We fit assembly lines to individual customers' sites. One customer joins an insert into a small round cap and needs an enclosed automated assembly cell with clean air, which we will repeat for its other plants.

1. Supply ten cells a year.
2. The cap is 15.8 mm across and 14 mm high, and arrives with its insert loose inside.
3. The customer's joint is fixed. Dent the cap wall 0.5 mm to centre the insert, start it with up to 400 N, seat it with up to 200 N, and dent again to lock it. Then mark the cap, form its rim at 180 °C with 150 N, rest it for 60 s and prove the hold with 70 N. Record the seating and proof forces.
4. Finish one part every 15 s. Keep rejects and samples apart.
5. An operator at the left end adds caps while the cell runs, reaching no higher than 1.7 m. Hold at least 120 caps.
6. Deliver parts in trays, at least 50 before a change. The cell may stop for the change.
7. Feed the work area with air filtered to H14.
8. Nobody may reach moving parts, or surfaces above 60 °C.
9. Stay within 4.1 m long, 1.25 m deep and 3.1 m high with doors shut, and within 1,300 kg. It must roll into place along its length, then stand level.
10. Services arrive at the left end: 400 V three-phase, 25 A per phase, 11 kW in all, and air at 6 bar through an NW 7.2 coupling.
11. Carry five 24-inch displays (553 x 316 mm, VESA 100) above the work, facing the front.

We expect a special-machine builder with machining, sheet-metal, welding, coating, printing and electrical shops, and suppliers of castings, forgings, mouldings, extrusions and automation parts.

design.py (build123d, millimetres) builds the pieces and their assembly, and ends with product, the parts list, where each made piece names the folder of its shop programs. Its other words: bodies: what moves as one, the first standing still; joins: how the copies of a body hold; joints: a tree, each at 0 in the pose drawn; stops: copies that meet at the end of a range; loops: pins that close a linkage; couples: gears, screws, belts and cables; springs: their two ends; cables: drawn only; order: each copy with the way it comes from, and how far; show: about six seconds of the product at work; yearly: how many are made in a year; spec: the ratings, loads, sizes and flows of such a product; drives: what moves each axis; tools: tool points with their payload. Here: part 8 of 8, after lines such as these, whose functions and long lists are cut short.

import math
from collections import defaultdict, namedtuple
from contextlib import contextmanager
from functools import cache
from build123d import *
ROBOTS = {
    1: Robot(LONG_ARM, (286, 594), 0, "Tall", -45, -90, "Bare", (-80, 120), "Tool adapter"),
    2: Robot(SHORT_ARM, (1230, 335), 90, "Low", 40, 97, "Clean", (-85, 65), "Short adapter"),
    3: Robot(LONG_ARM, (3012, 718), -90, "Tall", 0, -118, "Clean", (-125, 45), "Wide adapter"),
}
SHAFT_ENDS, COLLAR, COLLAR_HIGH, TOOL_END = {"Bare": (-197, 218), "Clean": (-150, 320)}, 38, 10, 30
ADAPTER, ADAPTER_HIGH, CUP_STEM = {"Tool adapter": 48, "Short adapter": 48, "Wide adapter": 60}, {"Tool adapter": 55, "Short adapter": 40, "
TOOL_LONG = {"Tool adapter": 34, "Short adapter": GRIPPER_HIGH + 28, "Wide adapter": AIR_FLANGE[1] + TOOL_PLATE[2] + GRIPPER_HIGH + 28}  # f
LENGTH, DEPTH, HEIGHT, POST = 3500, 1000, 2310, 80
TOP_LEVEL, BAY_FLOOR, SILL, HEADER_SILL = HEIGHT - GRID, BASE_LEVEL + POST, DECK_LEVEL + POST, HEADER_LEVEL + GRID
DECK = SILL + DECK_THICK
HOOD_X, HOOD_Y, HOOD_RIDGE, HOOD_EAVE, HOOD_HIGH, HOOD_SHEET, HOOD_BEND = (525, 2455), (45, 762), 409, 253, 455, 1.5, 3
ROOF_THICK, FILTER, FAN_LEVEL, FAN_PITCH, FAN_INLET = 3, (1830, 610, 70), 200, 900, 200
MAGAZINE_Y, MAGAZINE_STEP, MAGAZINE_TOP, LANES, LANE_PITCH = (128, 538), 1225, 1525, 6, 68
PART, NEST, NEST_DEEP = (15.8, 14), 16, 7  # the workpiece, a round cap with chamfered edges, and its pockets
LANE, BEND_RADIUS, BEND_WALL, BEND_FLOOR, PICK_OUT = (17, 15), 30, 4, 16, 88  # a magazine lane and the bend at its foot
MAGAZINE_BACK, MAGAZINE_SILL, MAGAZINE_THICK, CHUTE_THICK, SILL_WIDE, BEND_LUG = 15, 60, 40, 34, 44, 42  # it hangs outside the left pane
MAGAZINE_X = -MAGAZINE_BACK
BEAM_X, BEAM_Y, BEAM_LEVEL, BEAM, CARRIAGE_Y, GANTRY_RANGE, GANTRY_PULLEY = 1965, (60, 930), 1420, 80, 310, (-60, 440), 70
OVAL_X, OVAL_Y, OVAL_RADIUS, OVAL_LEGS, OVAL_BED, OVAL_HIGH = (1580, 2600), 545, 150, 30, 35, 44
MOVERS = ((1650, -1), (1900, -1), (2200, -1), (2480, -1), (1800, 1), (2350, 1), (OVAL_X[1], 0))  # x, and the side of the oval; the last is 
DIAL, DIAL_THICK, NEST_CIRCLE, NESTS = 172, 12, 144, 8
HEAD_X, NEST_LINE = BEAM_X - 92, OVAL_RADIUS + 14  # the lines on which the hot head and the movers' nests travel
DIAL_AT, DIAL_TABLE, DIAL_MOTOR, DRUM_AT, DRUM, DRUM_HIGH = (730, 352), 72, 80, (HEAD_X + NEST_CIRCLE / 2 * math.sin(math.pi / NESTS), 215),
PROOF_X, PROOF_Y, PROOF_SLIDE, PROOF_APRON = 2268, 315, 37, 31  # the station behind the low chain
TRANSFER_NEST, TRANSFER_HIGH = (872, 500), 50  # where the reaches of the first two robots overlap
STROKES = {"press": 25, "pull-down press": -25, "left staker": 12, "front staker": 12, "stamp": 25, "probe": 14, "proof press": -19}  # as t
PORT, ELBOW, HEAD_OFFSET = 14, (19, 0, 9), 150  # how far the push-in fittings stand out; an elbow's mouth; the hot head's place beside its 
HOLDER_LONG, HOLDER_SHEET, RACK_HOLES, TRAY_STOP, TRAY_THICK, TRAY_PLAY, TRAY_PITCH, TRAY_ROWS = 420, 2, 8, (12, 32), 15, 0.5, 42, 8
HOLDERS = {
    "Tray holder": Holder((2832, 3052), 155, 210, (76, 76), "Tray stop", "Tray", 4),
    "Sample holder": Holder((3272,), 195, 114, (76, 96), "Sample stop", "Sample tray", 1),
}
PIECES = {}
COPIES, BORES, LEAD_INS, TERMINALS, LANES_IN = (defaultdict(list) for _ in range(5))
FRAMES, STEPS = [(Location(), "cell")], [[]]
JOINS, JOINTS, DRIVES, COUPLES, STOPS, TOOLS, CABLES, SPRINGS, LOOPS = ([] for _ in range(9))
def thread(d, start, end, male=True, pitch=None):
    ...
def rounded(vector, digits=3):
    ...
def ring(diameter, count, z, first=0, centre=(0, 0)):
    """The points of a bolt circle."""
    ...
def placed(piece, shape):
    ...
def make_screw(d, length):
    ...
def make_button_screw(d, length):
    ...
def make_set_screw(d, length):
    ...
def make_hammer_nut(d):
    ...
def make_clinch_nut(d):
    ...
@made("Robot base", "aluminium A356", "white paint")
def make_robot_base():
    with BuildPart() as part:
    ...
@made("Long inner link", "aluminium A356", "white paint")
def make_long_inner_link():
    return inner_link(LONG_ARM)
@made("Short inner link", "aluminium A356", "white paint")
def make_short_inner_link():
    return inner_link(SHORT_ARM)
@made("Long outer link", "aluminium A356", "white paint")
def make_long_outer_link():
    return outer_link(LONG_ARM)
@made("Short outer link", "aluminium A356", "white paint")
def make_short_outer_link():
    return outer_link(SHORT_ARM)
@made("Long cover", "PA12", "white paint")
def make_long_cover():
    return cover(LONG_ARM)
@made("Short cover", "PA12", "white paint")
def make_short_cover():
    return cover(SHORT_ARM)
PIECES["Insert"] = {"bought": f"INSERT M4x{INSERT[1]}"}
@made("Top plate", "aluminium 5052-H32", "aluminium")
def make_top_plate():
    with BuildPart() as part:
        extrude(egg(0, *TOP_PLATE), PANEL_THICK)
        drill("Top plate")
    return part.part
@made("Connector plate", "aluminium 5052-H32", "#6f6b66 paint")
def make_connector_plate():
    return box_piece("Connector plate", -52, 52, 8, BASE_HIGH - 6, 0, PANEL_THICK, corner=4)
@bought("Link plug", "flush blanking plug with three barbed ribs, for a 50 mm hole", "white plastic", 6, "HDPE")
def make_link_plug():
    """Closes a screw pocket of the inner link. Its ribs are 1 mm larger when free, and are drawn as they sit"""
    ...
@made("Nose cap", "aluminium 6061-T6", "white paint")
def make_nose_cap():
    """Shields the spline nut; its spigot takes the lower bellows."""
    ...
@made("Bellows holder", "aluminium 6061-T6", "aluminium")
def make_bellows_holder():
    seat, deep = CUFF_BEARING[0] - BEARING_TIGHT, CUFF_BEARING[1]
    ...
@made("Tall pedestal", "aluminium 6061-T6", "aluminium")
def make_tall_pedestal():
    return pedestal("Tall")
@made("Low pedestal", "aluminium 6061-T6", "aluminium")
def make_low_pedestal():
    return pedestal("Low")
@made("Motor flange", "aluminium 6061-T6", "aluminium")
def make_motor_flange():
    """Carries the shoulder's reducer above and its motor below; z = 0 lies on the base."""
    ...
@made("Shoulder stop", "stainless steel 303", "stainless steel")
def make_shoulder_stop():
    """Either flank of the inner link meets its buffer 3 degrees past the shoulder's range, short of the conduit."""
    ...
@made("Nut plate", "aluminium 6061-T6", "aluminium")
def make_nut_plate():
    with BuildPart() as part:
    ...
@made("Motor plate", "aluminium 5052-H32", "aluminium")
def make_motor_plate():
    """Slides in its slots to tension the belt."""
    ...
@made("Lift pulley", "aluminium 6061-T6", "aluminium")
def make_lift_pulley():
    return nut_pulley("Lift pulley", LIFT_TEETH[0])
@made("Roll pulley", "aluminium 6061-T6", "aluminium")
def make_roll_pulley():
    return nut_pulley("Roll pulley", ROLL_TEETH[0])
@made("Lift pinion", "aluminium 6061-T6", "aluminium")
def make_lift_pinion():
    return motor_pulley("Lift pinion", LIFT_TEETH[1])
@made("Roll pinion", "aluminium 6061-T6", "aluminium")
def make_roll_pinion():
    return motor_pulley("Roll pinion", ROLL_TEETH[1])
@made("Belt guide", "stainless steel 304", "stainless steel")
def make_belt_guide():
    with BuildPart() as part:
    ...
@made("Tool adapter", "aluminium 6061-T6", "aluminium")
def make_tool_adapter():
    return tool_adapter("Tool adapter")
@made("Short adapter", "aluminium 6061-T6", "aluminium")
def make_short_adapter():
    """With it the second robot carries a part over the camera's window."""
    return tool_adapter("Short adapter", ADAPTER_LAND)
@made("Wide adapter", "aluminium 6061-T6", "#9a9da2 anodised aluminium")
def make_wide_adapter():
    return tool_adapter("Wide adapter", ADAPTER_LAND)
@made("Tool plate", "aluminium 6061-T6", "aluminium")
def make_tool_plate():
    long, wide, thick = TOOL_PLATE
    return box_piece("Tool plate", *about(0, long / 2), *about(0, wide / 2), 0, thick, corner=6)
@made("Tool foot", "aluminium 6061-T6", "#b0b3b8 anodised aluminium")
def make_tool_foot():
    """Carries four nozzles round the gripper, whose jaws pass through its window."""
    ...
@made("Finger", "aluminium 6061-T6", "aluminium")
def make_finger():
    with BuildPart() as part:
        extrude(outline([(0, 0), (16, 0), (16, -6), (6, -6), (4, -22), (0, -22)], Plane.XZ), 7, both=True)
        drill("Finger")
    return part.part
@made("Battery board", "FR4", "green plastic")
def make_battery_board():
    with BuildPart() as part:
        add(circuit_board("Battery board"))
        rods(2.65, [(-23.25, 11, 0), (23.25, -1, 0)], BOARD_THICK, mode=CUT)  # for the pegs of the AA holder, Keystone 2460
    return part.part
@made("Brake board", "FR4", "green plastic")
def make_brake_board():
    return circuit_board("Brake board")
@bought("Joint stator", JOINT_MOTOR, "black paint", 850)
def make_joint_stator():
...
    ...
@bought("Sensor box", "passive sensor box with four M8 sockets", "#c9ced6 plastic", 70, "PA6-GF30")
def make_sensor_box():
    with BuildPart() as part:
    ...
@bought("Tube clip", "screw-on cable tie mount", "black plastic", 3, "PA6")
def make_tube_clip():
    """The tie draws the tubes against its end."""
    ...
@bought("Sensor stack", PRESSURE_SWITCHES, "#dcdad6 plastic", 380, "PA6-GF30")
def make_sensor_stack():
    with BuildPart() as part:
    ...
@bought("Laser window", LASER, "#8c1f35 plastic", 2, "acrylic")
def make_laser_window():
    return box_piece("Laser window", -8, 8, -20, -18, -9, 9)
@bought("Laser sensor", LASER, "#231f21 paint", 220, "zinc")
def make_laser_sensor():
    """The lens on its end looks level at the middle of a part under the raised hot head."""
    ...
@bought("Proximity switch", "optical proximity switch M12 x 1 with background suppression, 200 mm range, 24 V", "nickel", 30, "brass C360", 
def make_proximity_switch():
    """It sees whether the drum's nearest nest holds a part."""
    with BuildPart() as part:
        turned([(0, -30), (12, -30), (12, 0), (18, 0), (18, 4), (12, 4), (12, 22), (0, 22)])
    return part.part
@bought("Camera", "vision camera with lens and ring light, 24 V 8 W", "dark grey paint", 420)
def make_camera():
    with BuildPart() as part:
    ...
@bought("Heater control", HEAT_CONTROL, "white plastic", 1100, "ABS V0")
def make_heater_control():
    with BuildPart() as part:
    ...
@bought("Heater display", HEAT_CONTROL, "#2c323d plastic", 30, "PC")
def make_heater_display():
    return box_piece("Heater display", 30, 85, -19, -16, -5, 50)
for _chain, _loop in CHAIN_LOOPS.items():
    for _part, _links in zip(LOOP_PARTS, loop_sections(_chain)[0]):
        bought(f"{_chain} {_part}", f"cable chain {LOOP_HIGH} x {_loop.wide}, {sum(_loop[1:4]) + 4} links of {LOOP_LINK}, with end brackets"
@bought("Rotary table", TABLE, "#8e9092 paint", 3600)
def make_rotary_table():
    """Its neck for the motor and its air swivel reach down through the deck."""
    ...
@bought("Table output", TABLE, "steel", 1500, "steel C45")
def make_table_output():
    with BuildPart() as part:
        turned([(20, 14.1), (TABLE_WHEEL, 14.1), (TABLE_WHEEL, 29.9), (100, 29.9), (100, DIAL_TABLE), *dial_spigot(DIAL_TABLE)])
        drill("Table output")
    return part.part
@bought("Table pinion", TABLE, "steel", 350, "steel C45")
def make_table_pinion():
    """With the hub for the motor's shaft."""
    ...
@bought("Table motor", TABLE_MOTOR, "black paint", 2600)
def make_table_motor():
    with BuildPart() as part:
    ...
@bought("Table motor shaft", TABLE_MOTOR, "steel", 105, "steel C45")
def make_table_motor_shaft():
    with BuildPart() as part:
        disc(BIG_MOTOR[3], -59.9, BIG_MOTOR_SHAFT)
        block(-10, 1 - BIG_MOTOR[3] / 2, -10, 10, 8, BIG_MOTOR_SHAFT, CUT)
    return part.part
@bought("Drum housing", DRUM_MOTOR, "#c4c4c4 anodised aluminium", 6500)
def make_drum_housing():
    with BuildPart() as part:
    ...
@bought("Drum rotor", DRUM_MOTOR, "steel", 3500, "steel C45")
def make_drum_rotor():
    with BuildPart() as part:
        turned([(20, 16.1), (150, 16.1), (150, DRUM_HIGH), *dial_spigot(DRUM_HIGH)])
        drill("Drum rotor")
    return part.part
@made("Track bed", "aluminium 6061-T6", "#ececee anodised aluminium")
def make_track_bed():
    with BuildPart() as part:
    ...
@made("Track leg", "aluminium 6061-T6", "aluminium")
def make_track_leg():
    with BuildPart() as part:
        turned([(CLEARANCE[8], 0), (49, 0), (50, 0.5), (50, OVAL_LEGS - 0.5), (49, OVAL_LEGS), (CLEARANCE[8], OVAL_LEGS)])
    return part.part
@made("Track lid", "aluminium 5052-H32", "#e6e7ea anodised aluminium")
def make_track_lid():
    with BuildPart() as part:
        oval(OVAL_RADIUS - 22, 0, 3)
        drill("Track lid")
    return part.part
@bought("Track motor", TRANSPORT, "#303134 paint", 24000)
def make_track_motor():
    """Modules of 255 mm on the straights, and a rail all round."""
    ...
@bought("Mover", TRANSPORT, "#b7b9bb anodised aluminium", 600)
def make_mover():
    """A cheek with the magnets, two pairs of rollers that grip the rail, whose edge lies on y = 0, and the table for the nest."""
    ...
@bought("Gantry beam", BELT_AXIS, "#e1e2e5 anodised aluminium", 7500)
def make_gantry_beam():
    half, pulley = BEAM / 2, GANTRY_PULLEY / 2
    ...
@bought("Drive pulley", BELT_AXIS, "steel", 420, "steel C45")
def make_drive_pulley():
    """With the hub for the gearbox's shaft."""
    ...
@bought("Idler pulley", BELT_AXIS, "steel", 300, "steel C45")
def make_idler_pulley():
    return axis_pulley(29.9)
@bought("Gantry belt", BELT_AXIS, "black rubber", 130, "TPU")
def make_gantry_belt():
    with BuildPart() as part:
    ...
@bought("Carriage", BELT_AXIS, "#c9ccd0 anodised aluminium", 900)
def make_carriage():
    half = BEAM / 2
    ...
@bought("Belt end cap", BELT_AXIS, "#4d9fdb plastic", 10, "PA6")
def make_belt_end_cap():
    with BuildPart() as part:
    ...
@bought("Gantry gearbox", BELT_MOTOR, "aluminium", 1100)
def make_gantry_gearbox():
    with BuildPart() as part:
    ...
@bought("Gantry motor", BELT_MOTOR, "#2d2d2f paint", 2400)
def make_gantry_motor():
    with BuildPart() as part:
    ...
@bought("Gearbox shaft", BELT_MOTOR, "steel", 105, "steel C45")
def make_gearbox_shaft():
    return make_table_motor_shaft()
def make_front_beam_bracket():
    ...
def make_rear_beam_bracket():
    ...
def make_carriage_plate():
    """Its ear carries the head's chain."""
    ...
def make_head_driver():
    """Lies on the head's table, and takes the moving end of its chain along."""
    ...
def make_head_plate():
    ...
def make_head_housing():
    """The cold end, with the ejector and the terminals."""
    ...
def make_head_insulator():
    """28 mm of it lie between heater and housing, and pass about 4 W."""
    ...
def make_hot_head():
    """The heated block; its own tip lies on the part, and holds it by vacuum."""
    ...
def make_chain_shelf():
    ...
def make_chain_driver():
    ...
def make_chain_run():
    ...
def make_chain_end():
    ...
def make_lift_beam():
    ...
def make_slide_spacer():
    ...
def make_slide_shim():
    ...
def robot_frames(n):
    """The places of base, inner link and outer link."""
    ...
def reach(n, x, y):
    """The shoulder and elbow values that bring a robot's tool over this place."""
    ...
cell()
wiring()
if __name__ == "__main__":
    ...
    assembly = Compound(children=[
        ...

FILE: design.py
        *placed("Front beam bracket", make_front_beam_bracket()),  # Front beam bracket
        *placed("Rear beam bracket", make_rear_beam_bracket()),  # Rear beam bracket
        *placed("Carriage plate", make_carriage_plate()),  # Carriage plate
        *placed("Head driver", make_head_driver()),  # Head driver
        *placed("Head plate", make_head_plate()),  # Head plate
        *placed("Head housing", make_head_housing()),  # Head housing
        *placed("Head insulator", make_head_insulator()),  # Head insulator
        *placed("Hot head", make_hot_head()),  # Hot head
        *placed("Chain shelf", make_chain_shelf()),  # Chain shelf
        *placed("Chain driver", make_chain_driver()),  # Chain driver
        *placed("Chain run", make_chain_run()),  # Chain run
        *placed("Chain end", make_chain_end()),  # Chain end
        *placed("Lift beam", make_lift_beam()),  # Lift beam
        *placed("Slide spacer", make_slide_spacer()),  # Slide spacer
        *placed("Slide shim", make_slide_shim()),  # Slide shim
        *placed("Button screw M3x6", make_button_screw(3, 6)),  # Button screw M3x6
        *placed("Button screw M3x10", make_button_screw(3, 10)),  # Button screw M3x10
        *placed("Button screw M3x20", make_button_screw(3, 20)),  # Button screw M3x20
        *placed("Button screw M4x8", make_button_screw(4, 8)),  # Button screw M4x8
        *placed("Button screw M4x10", make_button_screw(4, 10)),  # Button screw M4x10
        *placed("Button screw M4x12", make_button_screw(4, 12)),  # Button screw M4x12
        *placed("Button screw M5x10", make_button_screw(5, 10)),  # Button screw M5x10
        *placed("Button screw M5x12", make_button_screw(5, 12)),  # Button screw M5x12
        *placed("Button screw M5x16", make_button_screw(5, 16)),  # Button screw M5x16
        *placed("Button screw M5x25", make_button_screw(5, 25)),  # Button screw M5x25
        *placed("Button screw M6x12", make_button_screw(6, 12)),  # Button screw M6x12
        *placed("Button screw M6x16", make_button_screw(6, 16)),  # Button screw M6x16
        *placed("Button screw M6x25", make_button_screw(6, 25)),  # Button screw M6x25
        *placed("Button screw M8x20", make_button_screw(8, 20)),  # Button screw M8x20
        *placed("Clinch nut M4", make_clinch_nut(4)),  # Clinch nut M4
        *placed("Clinch nut M5", make_clinch_nut(5)),  # Clinch nut M5
        *placed("Clinch nut M6", make_clinch_nut(6)),  # Clinch nut M6
        *placed("Hammer nut M5", make_hammer_nut(5)),  # Hammer nut M5
        *placed("Hammer nut M6", make_hammer_nut(6)),  # Hammer nut M6
        *placed("Screw M4x10", make_screw(4, 10)),  # Screw M4x10
        *placed("Screw M4x12", make_screw(4, 12)),  # Screw M4x12
        *placed("Screw M4x16", make_screw(4, 16)),  # Screw M4x16
        *placed("Screw M4x20", make_screw(4, 20)),  # Screw M4x20
        *placed("Screw M4x30", make_screw(4, 30)),  # Screw M4x30
        *placed("Screw M4x35", make_screw(4, 35)),  # Screw M4x35
        *placed("Screw M4x40", make_screw(4, 40)),  # Screw M4x40
        *placed("Screw M4x45", make_screw(4, 45)),  # Screw M4x45
        *placed("Screw M5x10", make_screw(5, 10)),  # Screw M5x10
        *placed("Screw M5x12", make_screw(5, 12)),  # Screw M5x12
        *placed("Screw M5x16", make_screw(5, 16)),  # Screw M5x16
        *placed("Screw M5x20", make_screw(5, 20)),  # Screw M5x20
        *placed("Screw M5x25", make_screw(5, 25)),  # Screw M5x25
        *placed("Screw M5x30", make_screw(5, 30)),  # Screw M5x30
        *placed("Screw M5x35", make_screw(5, 35)),  # Screw M5x35
        *placed("Screw M5x40", make_screw(5, 40)),  # Screw M5x40
        *placed("Screw M5x50", make_screw(5, 50)),  # Screw M5x50
        *placed("Screw M6x8", make_screw(6, 8)),  # Screw M6x8
        *placed("Screw M6x10", make_screw(6, 10)),  # Screw M6x10
        *placed("Screw M6x12", make_screw(6, 12)),  # Screw M6x12
        *placed("Screw M6x16", make_screw(6, 16)),  # Screw M6x16
        *placed("Screw M6x20", make_screw(6, 20)),  # Screw M6x20
        *placed("Screw M6x25", make_screw(6, 25)),  # Screw M6x25
        *placed("Screw M6x30", make_screw(6, 30)),  # Screw M6x30
        *placed("Screw M6x45", make_screw(6, 45)),  # Screw M6x45
        *placed("Screw M6x50", make_screw(6, 50)),  # Screw M6x50
        *placed("Screw M6x55", make_screw(6, 55)),  # Screw M6x55
        *placed("Screw M8x25", make_screw(8, 25)),  # Screw M8x25
        *placed("Screw M8x40", make_screw(8, 40)),  # Screw M8x40
        *placed("Screw M8x70", make_screw(8, 70)),  # Screw M8x70
        *placed("Set screw M3x3", make_set_screw(3, 3)),  # Set screw M3x3
        *placed("Set screw M5x12", make_set_screw(5, 12)),  # Set screw M5x12
        *placed("Set screw M6x10", make_set_screw(6, 10)),  # Set screw M6x10
    ])


def lift_to(n, level):
    """The lift that brings a robot's cup, or its finger tips, to this height over the deck."""
    r = ROBOTS[n]
    tip = SHAFT_ENDS[r.shaft][0] + TOOL_END - ADAPTER_HIGH[r.adapter] - TOOL_LONG[r.adapter]
    return {f"R{n} lift": round(DECK + level - robot_frames(n)[2].position.Z - tip, 1)}


# One cycle: the first robot loads the dial, the second the track, the gantry changes a part, and the third robot unloads.
PROUD, GRIP, MOVER_NEST, UNLOAD_X = PART[1] - NEST_DEEP, 4, OVAL_LEGS + OVAL_BED + OVAL_HIGH + 18, OVAL_X[1] + NEST_LINE
HEAD_Y, DRUM_NEST = CARRIAGE_Y - HEAD_OFFSET, DRUM_AT[1] - NEST_CIRCLE / 2 * math.cos(math.pi / NESTS)
POCKET = (HOLDERS["Tray holder"].x[1] + (HOLDERS["Tray holder"].wide + TRAY_PITCH) / 2, HOLDERS["Tray holder"].y + (HOLDER_LONG + TRAY_PITCH) / 2)
RAISED = {**{f"R{n} lift": r.lift[1] for n, r in ROBOTS.items()}, "head": 0}
SHOW = [
    {"move": {**RAISED, "R2 shoulder": -35, "gantry": round(DRUM_NEST - HEAD_Y, 1), "mover 1": -38, "mover 2": HEAD_X - MOVERS[1][0], "mover 3": PROOF_X - MOVERS[2][0], "mover 4": 80, "lift beam": 30, "fan 1": 360, "fan 2": 360}, "seconds": 0.4},
    {"move": {**STROKES, **reach(1, MAGAZINE_X + PICK_OUT, MAGAZINE_Y[0] + LANE_PLACES[1]), **reach(2, *TRANSFER_NEST), **reach(3, UNLOAD_X, OVAL_Y)}, "seconds": 0.8},
    {"move": {**lift_to(1, SILL + MAGAZINE_SILL + BEND_FLOOR + PART[1] - DECK), **lift_to(2, TRANSFER_HIGH + 1), **lift_to(3, MOVER_NEST + 1), "head": 43}, "seconds": 0.5},
    {"move": {**dict.fromkeys(STROKES, 0), "R2 jaw 1": GRIP, "R3 jaw 1": GRIP}, "seconds": 0.3},
    {"move": {**RAISED, "dial": -45, "swivel": 180}, "seconds": 0.5},
    {"move": {**reach(1, *ring(NEST_CIRCLE, NESTS, 0, 180 / NESTS, DIAL_AT)[4][:2]), **reach(2, MOVERS[0][0] - 38, OVAL_Y - NEST_LINE), **reach(3, *POCKET),
              "R1 roll": 180, "R2 roll": 90, "R3 roll": -180, "gantry": OVAL_Y - NEST_LINE - HEAD_Y, "drum": 45, "mover 5": 300, "mover 7": 70}, "seconds": 1.3},
    {"move": {**lift_to(1, DIAL_TABLE + DIAL_THICK + PROUD), **lift_to(2, MOVER_NEST + 1), **lift_to(3, HOLDER_SHEET + TRAY_THICK + 1), "head": 42, "lifter": 40}, "seconds": 0.5},
    {"move": {"R2 jaw 1": 0, "R3 jaw 1": 0}, "seconds": 0.2},
    {"move": {**RAISED, "lifter": 0}, "seconds": 0.5},
    {"move": {**{f"R{n} {axis}": 0 for n in ROBOTS for axis in ("shoulder", "elbow", "roll")}, **{f"mover {k}": 0 for k in (1, 2, 3, 4, 5, 7)}, "gantry": 0, "swivel": 0, "dial": -90}, "seconds": 1.2},
    {"move": {**{f"R{n} lift": 0 for n in ROBOTS}, "lift beam": 0}, "seconds": 0.4},
]

for _name, _piece in PIECES.items():  # the tapped holes of bought units
    if "bought" in _piece and (_taps := [b for b in BORES[_name] if b.tap]):
        _piece["threads"] = _piece.get("threads", []) + [thread(b.tap[0], rounded(b.at), rounded(b.at + b.along * b.tap[1]), False, b.pitch) for b in _taps]

product = {
    "name": "Enclosed clean-air assembly cell with three SCARA robots",
    "yearly": 10,
    "pieces": PIECES,
    "bodies": {body: [c.name for copies in COPIES.values() for c in copies if c.body == body] for body in ["cell", *(j["moves"] for j in JOINTS)]},
    "joins": JOINS,
    "joints": JOINTS,
    "stops": STOPS,
    "loops": LOOPS,
    "couples": COUPLES,
    "drives": DRIVES,
    "tools": TOOLS,
    "springs": SPRINGS,
    # Each cable holds all its cores, the earth core of a mains or motor cable too; plugs, ties and clips are not drawn
    # Rails: 400 V 25 A, three phases and neutral (17 kVA), from the cabinet's inlet through the main switch to the breakers.
    # Earth (green): cabinet, frame, each deck plate and the hood have a stud of their own; the robots stand on bare metal.
    # 230 V, one phase and a 16 A breaker for each robot controller (10.9 A; black, 10 mm). They stay live at a stop.
    # 230 V behind the contactor pair: the track cabinet on L1 (9 A, breaker 13 A) and the heater on L2 (1.3 A, breaker 6 A).
    # 230 V 6 A, not switched: on L2 the vision cabinet, the displays and both fans, which have their own drivers (2.8 A); on L3 the
    # power supply (2.3 A). So the phases carry 20, 15 and 13 A.
    # 24 V 20 A from the power supply, for the logic controller, safety controller, guard locks, valve terminals, bus boxes and beacon,
    # and through the buffer supply in the header for the computer, its touch panel, the video wall controller and the network switch.
    # Its three branches (logic controller, safety controller, header; 2 x 1 mm2, 6 mm) each have one of its breakers, set to 6 A.
    # 48 V 20 A from the track cabinet, for the track (orange; its position feedback violet).
    # Field bus: from the logic controller to each robot controller, the safety controller, both drive cabinets, the valve terminals and the bus boxes.
    # Robots: each controller has four 200 V drives of 8 A peak. Its power cable reaches the four motors (orange), the roll's
    # brake and, through the brake board, the lift's brake (24 V, grey); its signal cable the four encoders (violet) and the arm's valve
    # (grey), which passes on the gripper's two switches (black, down the shaft). The release button is an input: the controller lifts
    # the brakes only while it is newly pressed and the drives are off. The battery board's 3.6 V cell keeps the encoders' counts.
    # Dial, drum and gantry: 200 V drives of 8 A peak in the track cabinet, each with its motor and absolute encoder cable through the deck.
    # Air actuators: a valve and two switch inputs each on the valve terminals. Laser and vision sensors, load cells, proximity and pressure switches: first bus box.
    # Camera and heater control: vision cabinet. The hot head's lead runs through the gantry's chain.
    # Both stop buttons, the seven doors' guard locks on the header's bus box, and the bay doors' four on the second box, go to the safety controller. At a stop it lets the drives
    # brake, then cuts the robots' torque on two channels and drops the contactors and the dump valve. The lifts then hang on
    # their brakes, the hot head on its rod lock, the other air axes on their check valves. The doors unlock once all stands and the head is under 60 C.
    "cables": CABLES,
    "order": STEPS[0],
    "show": SHOW,
    "spec": {"grams": 1000000, "size": [None, None, HEIGHT + ROOF_THICK + HOOD_HIGH], "volts": 400, "watts": 11000, "hot": {"Hot head-1": 180}},
}
